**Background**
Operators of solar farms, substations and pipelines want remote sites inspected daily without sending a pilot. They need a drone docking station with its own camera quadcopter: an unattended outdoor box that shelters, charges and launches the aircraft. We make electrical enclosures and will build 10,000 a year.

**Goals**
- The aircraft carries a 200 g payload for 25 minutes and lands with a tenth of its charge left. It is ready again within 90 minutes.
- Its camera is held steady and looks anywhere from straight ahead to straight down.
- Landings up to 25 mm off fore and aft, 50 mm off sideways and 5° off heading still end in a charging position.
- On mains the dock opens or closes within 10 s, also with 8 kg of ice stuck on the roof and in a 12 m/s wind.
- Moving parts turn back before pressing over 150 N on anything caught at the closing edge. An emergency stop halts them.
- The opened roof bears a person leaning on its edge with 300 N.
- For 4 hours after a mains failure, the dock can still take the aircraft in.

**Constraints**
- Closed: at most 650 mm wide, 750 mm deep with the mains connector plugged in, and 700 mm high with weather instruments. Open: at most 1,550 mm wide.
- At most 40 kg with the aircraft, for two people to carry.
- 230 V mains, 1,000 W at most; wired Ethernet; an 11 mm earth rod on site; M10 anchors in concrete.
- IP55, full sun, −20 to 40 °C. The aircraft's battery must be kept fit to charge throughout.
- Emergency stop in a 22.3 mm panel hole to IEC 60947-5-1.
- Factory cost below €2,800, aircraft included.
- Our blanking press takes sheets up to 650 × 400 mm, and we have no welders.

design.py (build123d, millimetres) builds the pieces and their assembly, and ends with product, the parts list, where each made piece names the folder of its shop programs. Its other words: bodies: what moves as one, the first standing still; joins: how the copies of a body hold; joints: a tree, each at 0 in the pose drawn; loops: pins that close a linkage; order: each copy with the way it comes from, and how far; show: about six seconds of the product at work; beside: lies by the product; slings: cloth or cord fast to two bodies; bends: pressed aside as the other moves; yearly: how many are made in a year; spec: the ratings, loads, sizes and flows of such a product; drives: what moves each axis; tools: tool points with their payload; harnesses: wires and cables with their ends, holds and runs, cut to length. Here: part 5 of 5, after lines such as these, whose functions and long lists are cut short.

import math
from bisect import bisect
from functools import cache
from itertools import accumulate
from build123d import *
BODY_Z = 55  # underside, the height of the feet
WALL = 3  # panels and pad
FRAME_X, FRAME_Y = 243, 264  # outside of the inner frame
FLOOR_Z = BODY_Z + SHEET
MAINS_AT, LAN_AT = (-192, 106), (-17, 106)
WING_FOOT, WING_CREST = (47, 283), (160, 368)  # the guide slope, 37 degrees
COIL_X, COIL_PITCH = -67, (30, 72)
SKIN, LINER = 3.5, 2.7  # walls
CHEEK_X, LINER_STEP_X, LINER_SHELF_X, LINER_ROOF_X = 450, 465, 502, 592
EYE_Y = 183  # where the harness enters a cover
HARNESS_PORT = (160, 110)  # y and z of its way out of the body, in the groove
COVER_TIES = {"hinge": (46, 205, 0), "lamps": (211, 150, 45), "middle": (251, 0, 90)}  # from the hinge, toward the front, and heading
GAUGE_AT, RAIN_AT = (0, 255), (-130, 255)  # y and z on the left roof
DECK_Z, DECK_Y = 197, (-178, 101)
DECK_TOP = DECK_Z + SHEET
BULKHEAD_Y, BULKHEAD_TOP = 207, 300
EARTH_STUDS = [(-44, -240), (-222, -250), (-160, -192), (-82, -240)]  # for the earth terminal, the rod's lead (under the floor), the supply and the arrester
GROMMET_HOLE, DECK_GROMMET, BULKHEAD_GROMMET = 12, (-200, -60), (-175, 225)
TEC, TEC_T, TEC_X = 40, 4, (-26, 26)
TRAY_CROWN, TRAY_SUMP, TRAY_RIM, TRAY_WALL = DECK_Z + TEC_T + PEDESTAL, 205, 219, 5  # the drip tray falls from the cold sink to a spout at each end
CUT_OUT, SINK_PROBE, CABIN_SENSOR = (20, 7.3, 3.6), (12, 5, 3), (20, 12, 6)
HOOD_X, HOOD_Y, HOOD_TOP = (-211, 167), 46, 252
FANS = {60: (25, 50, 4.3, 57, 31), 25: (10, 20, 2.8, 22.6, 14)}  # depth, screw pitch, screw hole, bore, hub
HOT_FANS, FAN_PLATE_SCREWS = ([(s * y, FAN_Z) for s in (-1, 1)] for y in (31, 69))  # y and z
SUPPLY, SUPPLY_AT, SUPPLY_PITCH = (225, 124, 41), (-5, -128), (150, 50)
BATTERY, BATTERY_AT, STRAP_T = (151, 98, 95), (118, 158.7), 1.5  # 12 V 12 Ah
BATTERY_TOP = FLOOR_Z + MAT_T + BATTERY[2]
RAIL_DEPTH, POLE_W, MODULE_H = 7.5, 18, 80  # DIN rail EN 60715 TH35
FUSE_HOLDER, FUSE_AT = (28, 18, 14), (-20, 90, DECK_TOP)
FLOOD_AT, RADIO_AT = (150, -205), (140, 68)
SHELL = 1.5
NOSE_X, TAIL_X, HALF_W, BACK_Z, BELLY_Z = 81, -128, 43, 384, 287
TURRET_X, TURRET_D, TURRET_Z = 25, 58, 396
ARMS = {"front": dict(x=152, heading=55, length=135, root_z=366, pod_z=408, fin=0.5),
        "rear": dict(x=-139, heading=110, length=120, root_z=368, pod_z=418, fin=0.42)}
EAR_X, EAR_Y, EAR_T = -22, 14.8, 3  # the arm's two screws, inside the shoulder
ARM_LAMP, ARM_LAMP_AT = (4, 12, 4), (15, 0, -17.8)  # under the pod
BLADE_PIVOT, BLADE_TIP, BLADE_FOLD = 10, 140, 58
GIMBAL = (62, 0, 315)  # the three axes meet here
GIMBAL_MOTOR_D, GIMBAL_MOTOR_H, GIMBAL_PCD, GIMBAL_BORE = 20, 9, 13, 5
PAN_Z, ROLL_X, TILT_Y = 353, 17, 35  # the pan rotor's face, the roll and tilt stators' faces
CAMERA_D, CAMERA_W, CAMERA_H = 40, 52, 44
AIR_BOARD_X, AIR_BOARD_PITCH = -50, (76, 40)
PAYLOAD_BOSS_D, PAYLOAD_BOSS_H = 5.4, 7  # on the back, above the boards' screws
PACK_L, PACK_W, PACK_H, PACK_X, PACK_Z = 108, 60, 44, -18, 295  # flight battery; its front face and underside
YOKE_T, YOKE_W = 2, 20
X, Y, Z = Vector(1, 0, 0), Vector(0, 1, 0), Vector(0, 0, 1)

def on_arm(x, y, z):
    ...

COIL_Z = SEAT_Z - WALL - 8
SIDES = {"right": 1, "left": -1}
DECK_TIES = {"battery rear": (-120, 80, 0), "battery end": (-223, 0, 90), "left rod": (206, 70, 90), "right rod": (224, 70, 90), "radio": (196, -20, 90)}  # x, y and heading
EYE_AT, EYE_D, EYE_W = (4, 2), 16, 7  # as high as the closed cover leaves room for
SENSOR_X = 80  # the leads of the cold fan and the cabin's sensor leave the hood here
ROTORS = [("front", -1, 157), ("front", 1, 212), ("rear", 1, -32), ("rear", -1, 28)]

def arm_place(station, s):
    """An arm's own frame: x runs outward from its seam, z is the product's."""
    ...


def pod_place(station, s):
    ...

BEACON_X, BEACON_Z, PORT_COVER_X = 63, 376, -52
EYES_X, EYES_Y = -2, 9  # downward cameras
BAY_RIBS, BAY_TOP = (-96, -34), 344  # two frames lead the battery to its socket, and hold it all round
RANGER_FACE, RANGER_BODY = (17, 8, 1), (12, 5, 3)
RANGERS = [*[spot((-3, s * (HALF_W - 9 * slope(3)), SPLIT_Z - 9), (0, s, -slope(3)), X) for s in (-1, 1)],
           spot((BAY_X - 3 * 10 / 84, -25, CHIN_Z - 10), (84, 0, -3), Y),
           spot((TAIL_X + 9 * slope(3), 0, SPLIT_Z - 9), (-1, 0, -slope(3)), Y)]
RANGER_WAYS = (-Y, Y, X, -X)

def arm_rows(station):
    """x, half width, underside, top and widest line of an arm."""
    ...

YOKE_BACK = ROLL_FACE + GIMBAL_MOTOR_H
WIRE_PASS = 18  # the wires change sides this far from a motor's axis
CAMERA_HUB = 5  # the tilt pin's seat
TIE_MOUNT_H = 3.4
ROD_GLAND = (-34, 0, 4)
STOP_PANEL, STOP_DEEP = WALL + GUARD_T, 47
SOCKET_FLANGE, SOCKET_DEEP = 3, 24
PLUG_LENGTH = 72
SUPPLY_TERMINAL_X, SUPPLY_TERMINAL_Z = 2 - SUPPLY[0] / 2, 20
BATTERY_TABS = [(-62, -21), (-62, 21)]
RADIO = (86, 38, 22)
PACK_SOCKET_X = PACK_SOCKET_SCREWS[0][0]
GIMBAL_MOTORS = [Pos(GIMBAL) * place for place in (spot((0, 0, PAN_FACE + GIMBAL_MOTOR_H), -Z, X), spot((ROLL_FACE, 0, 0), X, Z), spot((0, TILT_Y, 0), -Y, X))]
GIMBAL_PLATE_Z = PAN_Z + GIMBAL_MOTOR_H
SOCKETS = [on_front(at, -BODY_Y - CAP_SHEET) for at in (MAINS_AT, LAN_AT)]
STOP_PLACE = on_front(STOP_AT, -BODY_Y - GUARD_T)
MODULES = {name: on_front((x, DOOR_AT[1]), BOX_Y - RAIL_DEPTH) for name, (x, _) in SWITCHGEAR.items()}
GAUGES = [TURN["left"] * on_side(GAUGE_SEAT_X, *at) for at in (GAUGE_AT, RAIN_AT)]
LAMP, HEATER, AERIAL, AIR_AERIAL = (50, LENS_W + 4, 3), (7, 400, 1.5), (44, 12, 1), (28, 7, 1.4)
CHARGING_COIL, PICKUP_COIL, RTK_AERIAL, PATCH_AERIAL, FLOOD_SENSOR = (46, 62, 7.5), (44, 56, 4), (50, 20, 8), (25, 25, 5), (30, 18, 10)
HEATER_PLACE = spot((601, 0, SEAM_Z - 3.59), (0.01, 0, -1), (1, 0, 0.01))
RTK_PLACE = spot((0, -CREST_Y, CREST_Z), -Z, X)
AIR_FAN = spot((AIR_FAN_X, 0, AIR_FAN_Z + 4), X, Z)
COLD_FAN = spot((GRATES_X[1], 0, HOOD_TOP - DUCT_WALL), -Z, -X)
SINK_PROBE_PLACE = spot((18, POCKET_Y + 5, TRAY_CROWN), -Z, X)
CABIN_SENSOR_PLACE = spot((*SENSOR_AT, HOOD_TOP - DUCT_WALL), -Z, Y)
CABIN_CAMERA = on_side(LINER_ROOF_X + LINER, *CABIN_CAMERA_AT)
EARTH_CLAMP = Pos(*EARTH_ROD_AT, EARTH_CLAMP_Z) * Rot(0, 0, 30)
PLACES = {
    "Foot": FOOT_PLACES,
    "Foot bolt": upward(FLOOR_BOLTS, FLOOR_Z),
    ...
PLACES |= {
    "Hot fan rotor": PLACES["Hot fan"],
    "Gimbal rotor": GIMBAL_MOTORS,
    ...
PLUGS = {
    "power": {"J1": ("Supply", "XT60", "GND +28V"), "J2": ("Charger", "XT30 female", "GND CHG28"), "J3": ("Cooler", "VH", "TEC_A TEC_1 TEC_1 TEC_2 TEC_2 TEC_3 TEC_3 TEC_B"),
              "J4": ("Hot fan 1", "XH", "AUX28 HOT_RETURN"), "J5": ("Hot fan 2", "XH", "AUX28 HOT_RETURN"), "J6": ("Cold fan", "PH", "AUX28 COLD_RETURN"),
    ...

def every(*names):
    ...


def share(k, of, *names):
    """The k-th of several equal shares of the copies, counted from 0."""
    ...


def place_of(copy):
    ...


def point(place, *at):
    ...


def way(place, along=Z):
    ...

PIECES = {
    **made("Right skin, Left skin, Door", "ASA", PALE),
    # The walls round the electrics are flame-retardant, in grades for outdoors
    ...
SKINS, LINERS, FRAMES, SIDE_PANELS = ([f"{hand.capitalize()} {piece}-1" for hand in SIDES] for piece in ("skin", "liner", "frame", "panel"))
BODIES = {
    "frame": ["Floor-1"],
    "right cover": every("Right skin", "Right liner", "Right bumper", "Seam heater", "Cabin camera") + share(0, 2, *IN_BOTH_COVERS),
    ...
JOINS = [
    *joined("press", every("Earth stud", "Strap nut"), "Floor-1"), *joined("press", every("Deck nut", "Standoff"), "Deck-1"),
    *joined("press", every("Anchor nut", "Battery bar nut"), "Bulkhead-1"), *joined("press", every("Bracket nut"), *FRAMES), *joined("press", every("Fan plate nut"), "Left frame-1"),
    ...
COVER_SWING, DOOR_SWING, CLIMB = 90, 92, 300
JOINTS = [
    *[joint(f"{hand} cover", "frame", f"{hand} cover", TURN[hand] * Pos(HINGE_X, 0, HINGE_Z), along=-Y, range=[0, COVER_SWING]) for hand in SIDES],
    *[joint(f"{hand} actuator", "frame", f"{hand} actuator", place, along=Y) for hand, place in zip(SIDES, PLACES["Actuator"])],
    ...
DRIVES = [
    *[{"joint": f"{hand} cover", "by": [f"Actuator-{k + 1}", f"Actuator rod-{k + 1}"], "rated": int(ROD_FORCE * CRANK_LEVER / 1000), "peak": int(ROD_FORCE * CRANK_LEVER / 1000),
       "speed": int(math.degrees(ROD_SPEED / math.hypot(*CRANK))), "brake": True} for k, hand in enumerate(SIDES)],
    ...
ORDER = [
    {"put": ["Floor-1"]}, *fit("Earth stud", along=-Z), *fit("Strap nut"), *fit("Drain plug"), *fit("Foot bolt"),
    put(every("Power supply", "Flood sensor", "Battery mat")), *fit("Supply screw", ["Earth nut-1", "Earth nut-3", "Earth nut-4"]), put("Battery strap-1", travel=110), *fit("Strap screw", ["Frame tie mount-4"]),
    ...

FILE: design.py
# ---------------------------------------------------------------- Wiring
CUT_LENGTHS = {
    "Mains inlet": [41, 135, 210], "Network earth": [150], "Main earth": [175], "Arrester earth": [185], "Mains to supply": [100, 61, 90], "28 V supply": [350],
    "Battery fuse": [105], "Backup battery": [125, 175, 43, 48, 190], "Battery switch": [65, 70, 155], "Charger supply": [52], "Drives supply": [275], "Power link": [180],
    "Charger link": [39], "Driver link": [50], "Hot fan 1": [135], "Hot fan 2": [185], "Cold fan": [85, 145, 95], "Cooler": [100, 65, 75, 95, 120], "Sink probe": [85],
    "Cabin sensor": [85], "Charging coil": [305], "Stop button": [100], "Flood sensor": [210], "Radio": [140, 130], "Network inside": [355, 160], "Network to control": [310, 170],
    "Right rod": [190, 200, 235, 225], "Left rod": [200, 210], "Right cover": [195, 165, 185, 165, 285, 155, 210, 185, 150], "Left cover": [405, 165, 185, 165, 285, 155, 200, 280],
    "Aerial lead 1": [425, 90], "Aerial lead 2": [345, 90], "Aerial lead 3": [695, 90], "Aerial lead 4": [575, 90], "Aerial lead 5": [630, 90], "Motor 1": [285], "Motor 2": [285],
    "Motor 3": [210], "Motor 4": [210], "Arm lamp 1": [315], "Arm lamp 2": [315], "Arm lamp 3": [215], "Arm lamp 4": [215], "Stack link": [33], "Flight battery": [80],
    "Pickup coil": [170], "Charging leads": [19], "Pack thermistor": [20], "Down cameras": [140], "Range sensors": [100, 160, 28, 75], "Air fan": [60], "Beacon": [120],
    "Patch aerial": [70], "Air aerial 1": [26], "Air aerial 2": [70], "Pan motor": [65], "Gimbal": [65, 55, 27, 65, 38, 34], "Camera": [25, 45], "Mains lead": [335],
    "Network lead": [365], "Earth lead": [225],
}
GIMBAL_WIRE = "AWG32 PTFE"
CORE_COLOURS = ["orange", "brown", "white", "grey", "green", "blue", "violet", "yellow"]
NET_COLOURS = {"GND": "black", "L": "brown", "N": "blue", "PE": "green-yellow", **dict.fromkeys(("+5V", "+28V", "AUX28", "CHG28", "VBUS", "BATTERY", "PACK"), "red")}


def triple(vector):
    return [round(v, 3) for v in vector]


def board_end(board, ref, **more):
    return {"board": f"{board.capitalize()} board-1", "ref": ref, **more}


def end(copy, by, at, out, row=None, **more):
    return {"on": copy, "by": by, "at": triple(at), "out": triple(out), **({"row": triple(row)} if row else {}), **more}


def breakout(at, along):
    return {"at": triple(at), "along": triple(along)}


def stuck(by, copy, at, along, **more):
    return {"by": by, "on": copy, **breakout(at, along), **more}


def mount_tie(copy, lift, **more):
    return {"tie": copy, **breakout(point(place_of(copy), 0, 0, TIE_MOUNT_H + lift), way(place_of(copy), X)), **more}


def deck_tie(name, lift):
    x, y, heading = DECK_TIES[name]
    return {"tie": "Deck-1", **breakout((x, y, DECK_TOP + lift), X.rotate(Axis.Z, heading))}


def wire(net, start, stop, size, amps=0):
    colour = "black" if size == GIMBAL_WIRE else NET_COLOURS.get(net, CORE_COLOURS[int(start.split(".")[1]) % 8])
    return [net, start, stop, f"{size} {colour}"] + ([amps] if amps else [])


def harness(name, after, ends, runs, wires=(), holds=None, cables=(), **style):
    """A run lists ends, holds and the points between them; each stretch gets the next of the harness's cut lengths."""
    lengths, measured = iter(CUT_LENGTHS[name]), []
    for *stations, last in runs:
        via = [item for station in stations for item in ([station, next(lengths)] if isinstance(station, str) else [triple(station)])] + [last]
        measured.append({"via": via, **style} if any(style.values()) else via)
    return {"name": name, "after": after, "ends": ends, "holds": holds or {}, "runs": measured, "wires": list(wires), "cables": list(cables)}


def from_board(name, after, socket, size, ends, runs, amps=(), pins=None, plug=None, chained=(), **more):
    """A harness from a board's socket. pins: for each far end, the socket's pins that its own take in turn; amps: pin by pin;
    chained: pairs of ends, of which the second takes the nets that they share from the first."""
    nets = PLUGS[socket[0]][socket[1]][2].split()
    pins = pins or {far: [k for k, net in enumerate(nets, 1) if net != "-"] for far in ends}
    passed_on = {(second, pin): f"{first}.{k}" for first, second in chained for k, pin in enumerate(pins[first], 1)}
    wires = [wire(nets[pin - 1], passed_on.get((far, pin), f"board.{pin}"), f"{far}.{k}", size, [*amps, *[0] * len(nets)][pin - 1])
             for far, taken in pins.items() for k, pin in enumerate(taken, 1)]
    return harness(name, after, {"board": board_end(*socket, **plug or {}), **ends}, runs, wires, **more)


def lead(name, after, socket, size, far, via, amps=(), **more):
    """One unit on one socket; via runs from the board."""
    return from_board(name, after, socket, size, {"unit": far}, [["board", *via, "unit"]], amps, **more)


def jacketed(name, after, socket, kind, d, far, via, amps=(), **more):
    """A lead whose wires are the cores of one cable."""
    loose = lead(name, after, socket, "core", far, via, amps, **more)
    cores = [[net, start.split(".")[1], stop.split(".")[1], size.split()[1], *current] for net, start, stop, size, *current in loose["wires"]]
    return {**loose, "wires": [], "cables": [{"kind": kind, "d": d, "from": "board", "to": "unit", "cores": cores}]}


def ready_made(name, after, kind, d, start, via, stop, dressed=False, holds=None, **more):
    return harness(name, after, {"a": start, "b": stop}, [["a", *via, "b"]], holds=holds, cables=[{"kind": kind, "d": d, "from": "a", "to": "b", **more}], dressed=dressed)


def terminal(copy, module, s, pitch=POLE_W, shift=0, **more):
    """Upper (1) or lower (-1) terminals of a module on the rail."""
    return end(copy, "screw", point(MODULES[module], shift, s * MODULE_H / 2, 23), Z * s, X, pitch=pitch, **more)


def earth_way(k, **more):
    return terminal("Earth terminal-1", "earth", -1, shift=POLE_W / 3 * k, **more)


def earth_ring(k, out):
    return end(f"Earth stud-{k + 1}", "ring M6", (*EARTH_STUDS[k], FLOOR_Z), out, Z)


def earth_wire(name, after, size, start, via, stop):
    return harness(name, after, {"a": start, "b": stop}, [["a", *via, "b"]], [wire("PE", "a.1", "b.1", size)])


def supply_terminal(y):
    return end("Power supply-1", "ferrule", (SUPPLY_AT[0] + SUPPLY_TERMINAL_X, SUPPLY_AT[1] + y, FLOOR_Z + SUPPLY_TERMINAL_Z), -X, Y, pitch=9.5)


def battery_tab(k):
    """A hand reaches it through the bulkhead's hatch."""
    return end("Backup battery-1", "spade 6.3", Vector(*BATTERY_AT, BATTERY_TOP + 8) + BATTERY_TABS[k], Z, Y, after="Backup battery-1")


def fuse_lead(s):
    return end("Battery fuse-1", "lead", Vector(FUSE_AT) + (s * FUSE_HOLDER[0] / 2, 0, 8), X * s)


def pack_lead(by, y, z, out, row, pitch):
    return end("Pack socket-1", by, (PACK_SOCKET_X, y, PACK_Z + z), out, row, pitch=pitch)


def cover_harness(k, hand):
    """Out through the groove, along the hinge axis through the eye, then between skin and liner."""
    at = lambda x, y, z: (SIDES[hand] * x, y, z)
    lamps = sorted(share(k, 2, "Status lamp"), key=lambda copy: place_of(copy).position.Y)
    ends = {name: end(copy, "lead", point(place_of(copy), 0, 0, LAMP[2]), way(place_of(copy)), X, pitch=1.2) for name, copy in zip(("front lamp", "rear lamp"), lamps)}
    holds = {"frame": mount_tie(f"Frame tie mount-{k + 1}", 1.9, after=f"@{hand} cover"), **{name: mount_tie(copy, 1.9) for name, copy in zip(COVER_TIES, share(k, 2, "Cover tie mount"))}}
    chained = [("front lamp", "rear lamp")]
    inside = [(118, -180, 235), (190, -192, 190)] if hand == "right" else [(55, -180, 235), (30, -186, 180), (-100, -178, 170), (-215, -170, 175)]
    runs = [["board", *inside, "frame", at(226, -172, 114), at(250, -HARNESS_PORT[0], HARNESS_PORT[1]), at(268, -167, 116), at(*on_arm(EYE_AT[0], -EYE_Y, EYE_AT[1])), at(283, -202, 116), "hinge", "lamps", "middle",
             at(500, 140, 132), at(494, 245, 140), "rear lamp"], ["lamps", at(505, -160, 125), at(496, -240, 140), "front lamp"]]
    if hand == "right":
        ends |= {"camera": end("Cabin camera-1", "lead", point(CABIN_CAMERA, 0, -13, 5), -Z, Y, pitch=1.2), "heater": end("Seam heater-1", "lead", point(HEATER_PLACE, 0, -35, HEATER[2]), -Z, Y, pitch=2)}
        pins, onward = {"camera": (1, 2, 4), "heater": (5, 6)}, [["middle", at(590, 70, 170), "camera"], ["middle", at(560, 35, 130), at(590, 35, 170), "roof", "heater"]]
        holds["roof"] = stuck("tape", LINERS[k], (LINER_ROOF_X + LINER + 1.3, 35, 235), Z, after="Seam heater-1")
    else:
        ends |= {name: end(copy, f"JST PH {poles}", point(place), X, Y) for name, poles, copy, place in zip(("wind", "rain"), (4, 3), every("Wind gauge", "Rain gauge"), GAUGES)}
        pins, onward = {"wind": (1, 2, 4, 5), "rain": (1, 2, 6)}, [["middle", at(590, y + 10, 165), at(600, y, 235), name] for name, y in (("wind", -GAUGE_AT[0]), ("rain", -RAIN_AT[0]))]
        chained.append(("wind", "rain"))
    return from_board(f"{hand.capitalize()} cover", f"Cable eye-{k + 1}", ("control", f"J{4 + k}"), "AWG28 flex", ends, runs + onward, (0.3, 0.3, 0, 0, *[0.6 * (hand == "right")] * 2), {"front lamp": (1, 2, 3), "rear lamp": (1, 2, 3), **pins},
                      {"after": f"@{hand} cover", "fitted_in_place": True}, chained, holds=holds, cover="sleeve")


def arm_leads(k):
    """The motor's and the lamp's."""
    station, s, _ = ROTORS[k]
    middles = [(EAR_X - 5, ARMS[station]["root_z"] - 5), *[(x, (low + high) / 2) for x, _, low, high, _ in arm_rows(station)[:6:2]]]
    in_arm = lambda drop: [point(arm_place(station, s), x, 0, z - drop) for x, z in middles]
    in_hull = [(-22, s * 25, 346), (0, s * 33, 358), (35, s * 34, 360)] if station == "front" else [(-77, s * 24, 346), (-84, s * 32, 353)]
    beside = [(-36, s * 28, 348), (-10, s * 35, 362), (35, s * 37, 363)] if station == "front" else [(-64, s * 28, 348), (-78, s * 35, 352)]
    stator = end(f"Rotor stator-{k + 1}", "lead", point(PLACES["Rotor stator"][k]), -Z, way(arm_place(station, s), Y), pitch=1.7)
    lamp = end(f"Arm lamp-{k + 1}", "lead", point(PLACES["Arm lamp"][k], 0, 0, ARM_LAMP[2]), Z, X, pitch=1)
    return [lead(f"Motor {k + 1}", f"Arm screw-{k + 1}", ("motor", f"J{k + 1}"), "AWG22 silicone", stator, [*in_hull, *in_arm(0)], (4.4,) * 3),
            lead(f"Arm lamp {k + 1}", f"Arm screw-{k + 1}", ("motor", f"J{k + 8}"), "AWG30 silicone", lamp, [*beside, *in_arm(3), point(pod_place(station, s), 11, -11 * s, -6)], (0.03, 0.03))]


def range_sensors():
    """One chain round the hull."""
    names = ("right", "left", "front", "rear")
    ends = {name: end(copy, "lead", point(place, 0, 0, -RANGER_BODY[2]), Z * 2 - out if name == "front" else -out, out.cross(Z), pitch=1.4)
            for name, copy, place, out in zip(names, every("Range sensor"), RANGERS, RANGER_WAYS)}
    runs = [["board", (-78, 33, 370), (-105, 32, 362), (-112, 26, 345), (-112, 4, 347), "rear"], ["rear", (-108, -12, 349), (-96, -36, 341), (-34, -37, 340), (-8, -30, 346), "right"],
            ["right", (-3, -30, 353), (2, -26, 353), "front"], ["front", (3, -18, 353), (2, 20, 353), (-3, 29, 351), "left"]]
    return from_board("Range sensors", HULL_WIRED, ("flight", "J8"), GIMBAL_WIRE, ends, runs, (0.12, 0.12), chained=[(run[0], run[-1]) for run in runs[1:]])


def aerial_lead(k, copy, place, reach):
    """From the radio's top, round the hood's end to the front aerials or to the rear ones, and taped under the guide slope, which keeps it off the push rod.
    The slack lets the pad stand on its rear edge while they are plugged."""
    socket, (x, y, z) = (RADIO_AT[0] - 36 + 12 * k, RADIO_AT[1], DECK_TOP + RADIO[2]), point(place, 0, 0, reach)
    s = math.copysign(1, y)
    rise = Vector(0, s * (WING_CREST[0] - WING_FOOT[0]), WING_CREST[1] - WING_FOOT[1]).normalized()
    tape = Vector(x - 30, s * WING_FOOT[0], WING_FOOT[1]) + rise * 80 - X.cross(rise) * s * (WALL + 1)
    via = [(socket[0] + 20, 58, 250), (186 + 4 * k, 20, 240), (186 + 4 * k, -55, 240), (110, -110, 262)] if y < 0 else [(socket[0] - 20, 85, 258)]
    return ready_made(f"Aerial lead {k + 1}", PAD_WIRED, "coax", 1.8, end("Radio-1", "SMA", socket, Z, keyed="numbered"), [*via, tape - (50, 0, 70), tape - (80, 0, 30), "slope"],
                      end(copy, "lead", (x, y, z), -Z), holds={"slope": stuck("tape", "Pad-1", tape, X)})


def radio_port(s):
    return end("Radio-1", "RJ45", (RADIO_AT[0] - RADIO[0] / 2, RADIO_AT[1] + 9 * s, DECK_TOP + 14), -X, Y, keyed="either port serves")


# Rails    230 V, 4.5 A: inlet, breaker C10, arrester, supply. Inlet, network socket and rail meet at the earth terminal; it, the arrester and the supply have a stud each.
#          28 V, 26 A from the supply, fused on the power board: charger 12 A, cooler 7 A, drives and float charger 7 A, fans and heater 1.5 A.
#          Drives' bus: 28 V, or through a changeover relay the 12 V backup battery (7.5 A at its terminal, 7 A on the board, switch C6, cut off at 10.8 V). 5 V, 3 A from either source.
#          Aircraft: 14.8 V from the flight battery, which the receiver board charges with 8 A to 16.8 V; 5 V, 3 A from the motor board.
# Motors   Push rods: one DRV8871 each, limited to 1.5 A; place, end switches and current go to the control board ("Right rod", "Left rod"). They lock themselves.
#          A cover moves after the sounder's warning, and turns back when its current is 0.25 A over the usual: 100 N at 100 mm from the hinge.
#          Fans and seam heater: a MOSFET each ("Hot fan", "Cold fan", "Air fan", "Right cover"). Peltier modules: two relays, and a cut-out on each sink in series ("Cooler").
#          Rotors: one MCT8316A each, 8 A ("Motor"). Gimbal: one STSPIN233 and one angle input an axis ("Pan motor", "Gimbal").
# Sensors  Wind, rain, cameras and lamps through the covers' harnesses; flood, the cabin's air and the cold sink by their own leads.
# Pictures From the aircraft's link module to the radio, which also encodes the dock's cameras, and on by gigabit Ethernet ("Network inside").
# Stop     The button's two contacts lie in series with the coil of the relay that feeds both rod drivers, on mains and on battery ("Stop button").
FLOOR_WIRED, BOX_WIRED, BODY_WIRED, PAD_WIRED, HULL_WIRED = "Supply screw-1", "Socket screw-1", "Service screw-1", "Crank clip-2", "Arm screw-4"
ROD_AMPS = (1.5, 1.5, 0.02, 0.02)
HARNESSES = [
    harness("Mains inlet", BOX_WIRED,
            {"inlet": end("Mains socket-1", "solder", point(SOCKETS[0], 0, 0, -SOCKET_DEEP), Y, X, pitch=6), "breaker": terminal("Breaker-1", "breaker", -1), "earth": earth_way(-1)},
            [["inlet", "fork", (-160, -175, 135), (-143, -197, 145), "breaker"], ["fork", (-150, -200, 112), (-70, -185, 122), (-54, -184, 141), (-50, -197, 145), "earth"]],
            [wire("L", "inlet.1", "breaker.1", "1.5 mm2", 10), wire("N", "inlet.2", "breaker.2", "1.5 mm2", 10), wire("PE", "inlet.3", "earth.1", "1.5 mm2")],
            {"fork": breakout((MAINS_AT[0], -215, MAINS_AT[1]), Y)}),
    earth_wire("Network earth", BOX_WIRED, "2.5 mm2", end("Network socket-1", "screw", point(SOCKETS[1], 0, 9, -SOCKET_DEEP), Y),
               [(-24, -205, 122), (-33, -182, 133), (-38, -197, 145)], earth_way(1)),
    earth_wire("Main earth", FLOOR_WIRED, "6 mm2", earth_ring(0, Y), [(-44, -196, 85), (-44, -178, 115), (-44, -176, 134), (-44, -197, 143)], earth_way(0, after=BODY_WIRED)),
    earth_wire("Arrester earth", FLOOR_WIRED, "6 mm2", earth_ring(3, Y), [(-82, -196, 85), (-80, -178, 115), (-80, -176, 134), (-84, -197, 143)],
               terminal("Surge arrester-1", "arrester", -1, shift=12, after=BODY_WIRED)),
    harness("Mains to supply", FLOOR_WIRED,
            {"arrester": terminal("Surge arrester-1", "arrester", -1, 12, -6, after=BODY_WIRED), "supply": supply_terminal(-42.5), "stud": earth_ring(2, Y - X / 2)},
            [["arrester", (-114, -197, 145), (-122, -175, 135), "fork", (-148, -172, 84), "supply"], ["fork", (-168, -156, 80), "stud"]],
            [wire("L", "arrester.1", "supply.1", "1.5 mm2", 10), wire("N", "arrester.2", "supply.2", "1.5 mm2", 10), wire("PE", "stud.1", "supply.3", "1.5 mm2")],
            {"fork": breakout((-142, -176, 110), -Z - X / 2)}),
    lead("28 V supply", FLOOR_WIRED, ("power", "J1"), "AWG14 silicone", supply_terminal(0), [(-214, -172, 270), (-224, -190, 240), (-224, -188, 160), (-190, -135, 85)], (19, 19),
         plug={"after": BODY_WIRED}),
    harness("Battery fuse", "@deck", {"tab": battery_tab(0), "fuse": fuse_lead(1)}, [["tab", (45, 125, 205), (20, 95, 208), "fuse"]], [wire("BATTERY", "tab.1", "fuse.1", "AWG16", 5)]),
    from_board("Backup battery", "@deck", ("power", "J7"), "AWG18", {"plus": fuse_lead(-1), "minus": battery_tab(1)},
               [["board", (-222, -75, 242), "end", (-210, 70, 204), "rear", "fork", "plus"], ["fork", (-45, 112, 206), (35, 170, 204), "minus"]], (5, 5), {"plus": [1], "minus": [2]},
               holds={"end": deck_tie("battery end", 2), "rear": deck_tie("battery rear", 2), "fork": breakout((-80, 86, 207), X)}),
    from_board("Battery switch", BODY_WIRED, ("power", "J8"), "AWG18", {name: terminal("Battery switch-1", "isolator", s) for name, s in (("upper", 1), ("lower", -1))},
               [["board", (-130, -180, 245), "fork", (-74, -195, 243), "upper"], ["fork", (-76, -186, 215), (-72, -186, 155), (-72, -197, 145), "lower"]], (5, 0, 5), {"upper": [1], "lower": [3]},
               holds={"fork": breakout((-100, -185, 240), X)}),
    lead("Charger supply", "Board screw-1", ("power", "J2"), "AWG16 silicone", board_end("charger", "J1"), [(-84, -150, 248)], (9, 9)),
    lead("Drives supply", "Board screw-1", ("power", "J9"), "AWG18", board_end("driver", "J1"), [(-70, -120, 242), (30, -115, 232), (130, -108, 242)], (6, 0, 0, 0, 6), cover="twisted"),
    lead("Power link", "Board screw-1", ("power", "J10"), "AWG24", board_end("control", "J1"), [(-95, -168, 238), (15, -166, 238)], (2.4, 2.4, 0.6), cover="braid"),
    lead("Charger link", "Board screw-1", ("charger", "J3"), "AWG26", board_end("control", "J2"), [(3, -144, 232)]),
    lead("Driver link", "Board screw-1", ("control", "J3"), "AWG26", board_end("driver", "J5"), [(142, -136, 236)]),
    *[lead(f"Hot fan {k + 1}", "@fans", ("power", f"J{4 + k}"), "AWG26", end(f"Hot fan-{k + 1}", "lead", (FANS[60][0] - FRAME_X, y - 17, z + 27), X, Y, pitch=1.4),
           [(-204 + 6 * k, -68, 232), (DECK_GROMMET[0] - 1.5 + 3 * k, DECK_GROMMET[1], DECK_Z), (-196, -60, 172), (-188, y / 2 - 34, 168)], (0.15, 0.15), plug={"keyed": "either fan fits either socket"})
      for k, (y, z) in enumerate(HOT_FANS)],
    lead("Cold fan", "Board screw-1", ("power", "J6"), "AWG26", end("Cold fan-1", "lead", point(COLD_FAN, 0, -29.8, 13), -Y, X, pitch=1.4),
         [(-138, -68, 228), "left", "right", (SENSOR_X, -60, 214), (SENSOR_X + 2, -HOOD_Y, TRAY_RIM + 2.5), (92, -37, 226), (104, -40, 236)], (0.1, 0.1),
         holds={name: stuck("tape", "Deck-1", (x, -67, DECK_TOP + 1.3), X) for name, x in (("left", -85), ("right", 55))}),
    from_board("Cooler", "Board screw-1", ("power", "J3"), "AWG20 silicone",
               {**{f"module {k + 1}": end(f"Peltier module-{k + 1}", "lead", (x, -TEC / 2, DECK_Z + 2.8), -Y + Z / 5, X, pitch=4) for k, x in enumerate(TEC_X)},
                **{name: end(copy, "lead", point(place_of(copy), u, 0, CUT_OUT[2]), Vector(way(place_of(copy))) * lean - Y, X, pitch=2)
                   for name, copy, u, lean in zip(("hot", "cold"), every("Cut-out"), (-2, 2), (0.3, 0.8))}},
               [["board", (-98, -68, 242), "fork", (TEC_X[0] - 3, -50, 202), "module 1"], ["fork", (-30, -56, 203), (-13, -48, 202), "hot"],
                ["fork", (-20, -60, 207), (1, -50, 202), "cold"], ["fork", (5, -62, 203), (TEC_X[1] - 1, -50, 202), "module 2"]], (5,) * 8,
               {"module 1": (1, 2), "hot": (3, 4), "cold": (5, 6), "module 2": (7, 8)}, holds={"fork": stuck("tape", "Deck-1", (-55, -58, DECK_TOP + 3.6), X)}),
    lead("Sink probe", "Board screw-1", ("control", "J10"), "AWG28", end("Sink probe-1", "lead", point(SINK_PROBE_PLACE, -3, 0, SINK_PROBE[2]), -Y - Z, X, pitch=1.2),
         [(28, -68, 228), (16, -55, 208), (15, -42, 203)]),
    lead("Cabin sensor", "Board screw-1", ("control", "J9"), "AWG28", end("Cabin sensor-1", "lead", point(CABIN_SENSOR_PLACE, -6, 0, CABIN_SENSOR[2]), -Z, X, pitch=1.2),
         [(76, -68, 232), (SENSOR_X - 2, -HOOD_Y, TRAY_RIM + 2.5), (73, -30, 226)]),
    lead("Charging coil", PAD_WIRED, ("charger", "J2"), "AWG16 silicone", end("Charging coil-1", "lead", (COIL_X, -CHARGING_COIL[1] / 2, COIL_Z + 4), -Y, X, pitch=4),
         [(-40, -110, 268), (-60, -165, 272), (-105, -150, 278), (-85, -90, 284), (-68, -55, 277)], (12, 12), plug={"keyed": "marked coil"}),
    lead("Stop button", BODY_WIRED, ("driver", "J2"), "AWG24", end("Stop contacts-1", "ferrule", point(STOP_PLACE, 0, 0, -STOP_DEEP), Y, X, pitch=4.8), [(160, -185, 252)], (0.1,) * 4),
    jacketed("Flood sensor", "@deck", ("control", "J7"), "3x0.14 cable", 3.2, end("Flood sensor-1", "lead", (*FLOOD_AT, FLOOR_Z + FLOOD_SENSOR[2]), Z, X, pitch=1.4), [(100, -177, 232), (104, -188, 190)], (0.01, 0.01)),
    jacketed("Radio", "Board screw-1", ("control", "J6"), "8x0.08 screened cable", 4.2, end("Radio-1", "JST PH 8", (RADIO_AT[0] + 32, RADIO_AT[1], DECK_TOP + RADIO[2]), Z, Y),
         [(135, -66, 232), (188, -58, 210), "deck", (196, 40, 215), (186, 66, 238)], (0.7,) * 4, holds={"deck": deck_tie("radio", 2.4)}),
    ready_made("Network inside", BODY_WIRED, "Cat6", 4, end("Network socket-1", "RJ45", point(SOCKETS[1], 0, 0, -SOCKET_DEEP), Y, X),
               [(-5, -200, 112), (18, -187, 160), (20, -187, 230), (22, -140, 256), "hood", (30, 58, 235)], radio_port(-1),
               holds={"hood": stuck("tape", "Cold hood-1", (26, -20, HOOD_TOP + 2.1), Y)}),
    ready_made("Network to control", BODY_WIRED, "Cat6", 4, board_end("control", "J8", out=[0, -1, 0]),
               [(74, -235, 232), (62, -212, 260), (45, -140, 258), "hood", (34, 45, 258), (30, 78, 238)], radio_port(1),
               holds={"hood": stuck("tape", "Cold hood-1", (36, -20, HOOD_TOP + 2.1), Y)}),
    jacketed("Right rod", "@deck", ("driver", "J3"), "6x0.25 flex cable", 5.2, end("Actuator-1", "lead", point(PLACES["Actuator"][0], *ROD_GLAND), way(PLACES["Actuator"][0], -Z), Y, pitch=1.5),
         [(216, -62, 245), (224, 0, 206), "deck", (205, 118, 200), (140, 123, 170), "strap", (20, 126, 165), (-40, 185, 163), "wall", (-172, 185, 222), (BULKHEAD_GROMMET[0], BULKHEAD_Y, BULKHEAD_GROMMET[1]), (-150, 238, 245)], ROD_AMPS,
         plug={"fitted_in_place": True, "keyed": "marked R"}, holds={"deck": deck_tie("right rod", 2.8), "strap": mount_tie("Frame tie mount-4", 2.8), "wall": mount_tie("Frame tie mount-3", 2.8)}),
    jacketed("Left rod", "@deck", ("driver", "J4"), "6x0.25 flex cable", 5.2, end("Actuator-2", "lead", point(PLACES["Actuator"][1], *ROD_GLAND), way(PLACES["Actuator"][1], -Z), Y, pitch=1.5),
         [(195, -66, 250), (206, 0, 206), "deck", (195, 140, 225), (140, 178, 250)], ROD_AMPS, plug={"keyed": "marked L"}, holds={"deck": deck_tie("left rod", 2.8)}),
    *[cover_harness(k, hand) for k, hand in enumerate(SIDES)],
    *[aerial_lead(k, f"Link aerial-{n}", PLACES["Link aerial"][n - 1], AERIAL[2]) for k, n in enumerate((3, 4, 1, 2))], aerial_lead(4, "RTK aerial-1", RTK_PLACE, RTK_AERIAL[2]),

    *[leads for k in range(4) for leads in arm_leads(k)],
    lead("Stack link", "Stack screw-1", ("motor", "J7"), "AWG30 silicone", board_end("flight", "J1"), [(-106, 0, 364)], (0.75,) * 6),
    lead("Flight battery", HULL_WIRED, ("motor", "J5"), "AWG16 silicone", pack_lead("lead", -9.5, 8, -Y, X, 3.2), [(-13, -10, 326), (-13, -26, 324), (-13, -34, 313), (-12, -24, 303)], (14, 14)),
    lead("Pickup coil", "Receiver board-1", ("receiver", "J1"), "AWG20 silicone", end("Pickup coil-1", "lead", (COIL_X, PICKUP_COIL[1] / 2, BELLY_Z + SHELL + 3), X + Y + Z, X - Y, pitch=2),
         [(-50, 35, 301), (BAY_RIBS[-1], 36.5, 306), (-16, 33, 305)], (6.5, 6.5)),
    lead("Charging leads", "Receiver board-1", ("receiver", "J2"), "AWG18 silicone", pack_lead("solder", -5, 14, Z, -Y, 4), [(-9, -6, 319)], (8, 8)),
    lead("Pack thermistor", "Receiver board-1", ("receiver", "J3"), "AWG30 silicone", pack_lead("solder", 3, 14, Z, Y, 3), [(-8, 2, 320)]),

    lead("Down cameras", HULL_WIRED, ("flight", "J6"), "AWG30 silicone", end("Down cameras-1", "lead", (EYES_X - 2, EYES_Y + 4.5, BELLY_Z + SHELL + 3), Y, X, pitch=1),
         [(-26, 35, 364), (-28, 36, 335), (-22, 35, 318), (-12, 22, 330), (-11, 19, 305), (-7, 22, 294)], (0.1, 0.1)),
    range_sensors(),
    lead("Air fan", "Stack screw-1", ("flight", "J4"), "AWG30 silicone", end("Air fan-1", "lead", point(AIR_FAN, -7, 11, 0), -X, Z, pitch=1), [(-18, -33, 370), (5, -24, 367)], (0.1, 0.1)),
    lead("Beacon", "Stack screw-1", ("flight", "J5"), "AWG30 silicone", end("Beacon-1", "lead", (BEACON_X, 0, BEACON_Z), -Z - Y, X, pitch=1.2), [(-25, -36, 372), (10, -29, 374), (42, -13, 373), (57, -9, 372)]),
    ready_made("Patch aerial", "@flight board", "coax", 1.13, board_end("flight", "J7", exit=[1, -1, 0]), [(-20, 14, 368), (0, 18, 372)], end("Patch aerial-1", "lead", (TURRET_X - PATCH_AERIAL[0] / 2, 6, TURRET_Z - 4), -X)),
    *[ready_made(f"Air aerial {k + 1}", "@flight board", "coax", 1.13, board_end("flight", f"J{9 + k}", exit=[0, s, 0], keyed="either socket serves"), [(-56, s * 28, 370), (-46, s * 30, 366)],
                 end(copy, "lead", point(place_of(copy), 4, 0, AIR_AERIAL[2]), Y * -s - X)) for k, (copy, s) in enumerate(zip(every("Air aerial"), (-1, 1)))],
    lead("Pan motor", "Damper screw-1", ("flight", "J2"), GIMBAL_WIRE, end("Gimbal stator-1", "lead", point(GIMBAL_MOTORS[0], -GIMBAL_MOTOR_D / 2, 0, 2.5), -X, Y, pitch=0.8),
         [(8, -8, 365), (27, -4, 358.5)], (0.4, 0.4, 0.4, 0, 0.02, 0.02)),
    from_board("Gimbal", "Tilt pin-1", ("flight", "J3"), GIMBAL_WIRE,
               {"roll": end("Gimbal stator-2", "solder", point(GIMBAL_MOTORS[1], 0, -GIMBAL_MOTOR_D / 2, 2), Y, Z, pitch=0.7, after="@roll drive"),
                "tilt": end("Gimbal stator-3", "solder", point(GIMBAL_MOTORS[2], -7, -7, 2), -X - Z, X - Z, pitch=0.7)},
               [["board", (10, 17, 368), (27, 19, 366), "plate", (60, 2, 368), (GIMBAL[0], 0, 358), (60, 2, 349), "arm", (23, 3, 345), "leg", (15, 0, 333), (11.5, 0, 324), (16, 0, GIMBAL[2]), (27, 0, GIMBAL[2]),
                 "yoke", (38, 30, 308), (49, 32, 304), "tilt"], ["leg", (21, 12, 328), (19, 15, 318), "roll"]],
               (0.4, 0.4, 0.4, 0, 0.4, 0.4, 0.4, 0, 0.45, 0.45), {"roll": (1, 2, 3, 4, 9, 10), "tilt": range(5, 13)}, {"after": "Damper screw-1"},
               holds={"plate": stuck("glue", "Gimbal plate-1", (50, 10, GIMBAL_PLATE_Z + 3.3), X - Y, after="Stator screw-1"),
                      "arm": stuck("glue", "Yaw arm-1", (42, 4, PAN_Z - YOKE_T - 1.8), -X, after="@roll drive"),
                      "leg": breakout((22, 2, 340), -Z), "yoke": stuck("glue", "Yoke-1", (GIMBAL[0] + YOKE_BACK + YOKE_T + 1.5, 18, GIMBAL[2]), Y, after="@yoke")}),
    harness("Camera", "Tilt pin-1",
            {"tilt": end("Gimbal stator-3", "solder", point(GIMBAL_MOTORS[2], -7, 7, 3), Z - X, X + Z, pitch=0.7),
             "camera": end("Camera module-1", "lead", Vector(GIMBAL) + Y * (CAMERA_W / 2 - CAMERA_HUB), Y, X, pitch=0.65)},
            [["tilt", (48, 31, 325), (43, 29.5, 320), "yoke", (53, 42, GIMBAL[2]), (GIMBAL[0], 36, GIMBAL[2]), "camera"]],
            [wire(net, f"tilt.{k}", f"camera.{k}", GIMBAL_WIRE, 0.4 * (k < 3)) for k, net in enumerate(PLUGS["flight"]["J3"][2].split()[8:], 1)],
            {"yoke": stuck("glue", "Wire bush-6", (GIMBAL[0] - WIRE_PASS - 1.1, TILT_Y + YOKE_T / 2, GIMBAL[2]), Y)}),

    ready_made("Mains lead", "Mains plug-1", "3x1.5 cable", 8, end("Mains socket-1", "M23 3", point(SOCKETS[0], 0, 0, PLUG_LENGTH), -Y, drawn="Mains plug-1"),
               [*[(MAINS_AT[0], y, z) for y, z in ((-390, 96), (-402, 66), (-365, 48))], (-188, -300, 40), (-210, -232, 30)], {"by": "open", "at": [-300, -200, 26], "out": [1, -0.2, 0]},
               cores=[[net, str(k), str(k), NET_COLOURS[net], 10 * (net != "PE")] for k, net in enumerate(("L", "N", "PE"), 1)]),
    ready_made("Network lead", "Mains plug-1", "white Cat6", 4.5, end("Network socket-1", "RJ45", point(SOCKETS[1], 0, 0, 5), -Y, X),
               [(-45, -350, 80), (-125, -317, 30), (-204, -324, 30)], {"by": "open", "at": [-302, -244, 30], "out": [0.5, -1, 0]}, dressed=True),
    harness("Earth lead", "Earth clamp-1", {"stud": end("Earth stud-2", "ring M6", (*EARTH_STUDS[1], BODY_Z), -X, -Z), "rod": end("Earth clamp-1", "screw", point(EARTH_CLAMP, 20, 0, 0), way(EARTH_CLAMP, X))},
            [["stud", (-290, -256, 48), (-323, -285, 48), (-326, -362, 48), "rod"]], [["PE", "stud.1", "rod.1", "10 mm2 yellow"]]),
]

ROTOR_JOINTS, BLADE_JOINTS = [f"rotor {k + 1}" for k in range(4)], [f"blade {k + 1}" for k in range(8)]
spin = lambda turns: dict.fromkeys(ROTOR_JOINTS, 360 * turns)
covers = lambda angle: {f"{hand} cover": angle for hand in SIDES}

product = {
    "name": "Drone dock with two tip-out covers and its quadcopter",
    "yearly": 10000,
    "pieces": PIECES,
    "bodies": BODIES,
    "joins": JOINS,
    "joints": JOINTS,
    "loops": [{"between": [f"{hand} rod", f"{hand} cover"], "at": point(place), "axis": [0, 1, 0]} for hand, place in zip(SIDES, PLACES["Actuator rod"])],
    "slings": [["Door cord-1", "frame", "door"]],
    "bends": [[f"Rod curtain-{k}", f"{name}-{k}"] for k in (1, 2) for name in ("Actuator rod", "Drive arm", "Crank pin", "Crank clip")],
    "drives": DRIVES,
    "tools": [{"on": "Top shell-1", "at": [AIR_BOARD_X, 0, BACK_Z + PAYLOAD_BOSS_H], "payload_kg": 0.2}],
    "beside": every("Earth rod", "Earth clamp"),
    "order": ORDER,
    "harnesses": HARNESSES,
    "show": [
        {"move": {**spin(1), **dict.fromkeys(BLADE_JOINTS, BLADE_FOLD)}, "seconds": 0.6},
        {"move": {**spin(3), "take-off": CLIMB, "pan": 25, "roll": 30, "tilt": -45}, "seconds": 1.3},
        {"move": {**spin(5), "take-off": 0, "pan": 0, "roll": 0, "tilt": 0}, "seconds": 1.3},
        {"move": {**spin(6), **dict.fromkeys(BLADE_JOINTS, 0)}, "seconds": 0.6},
        {"move": {**covers(COVER_SWING), "wind cups": 240}, "seconds": 1.4},
        {"move": {**covers(0), "wind cups": 360}, "seconds": 1.4},
    ],
    "spec": {"size": [None, None, None], "grams": 34000 + 1410, "volts": 230, "watts": 1000, "ip": 55, "hot": {"Seam heater-1": 45}},
}
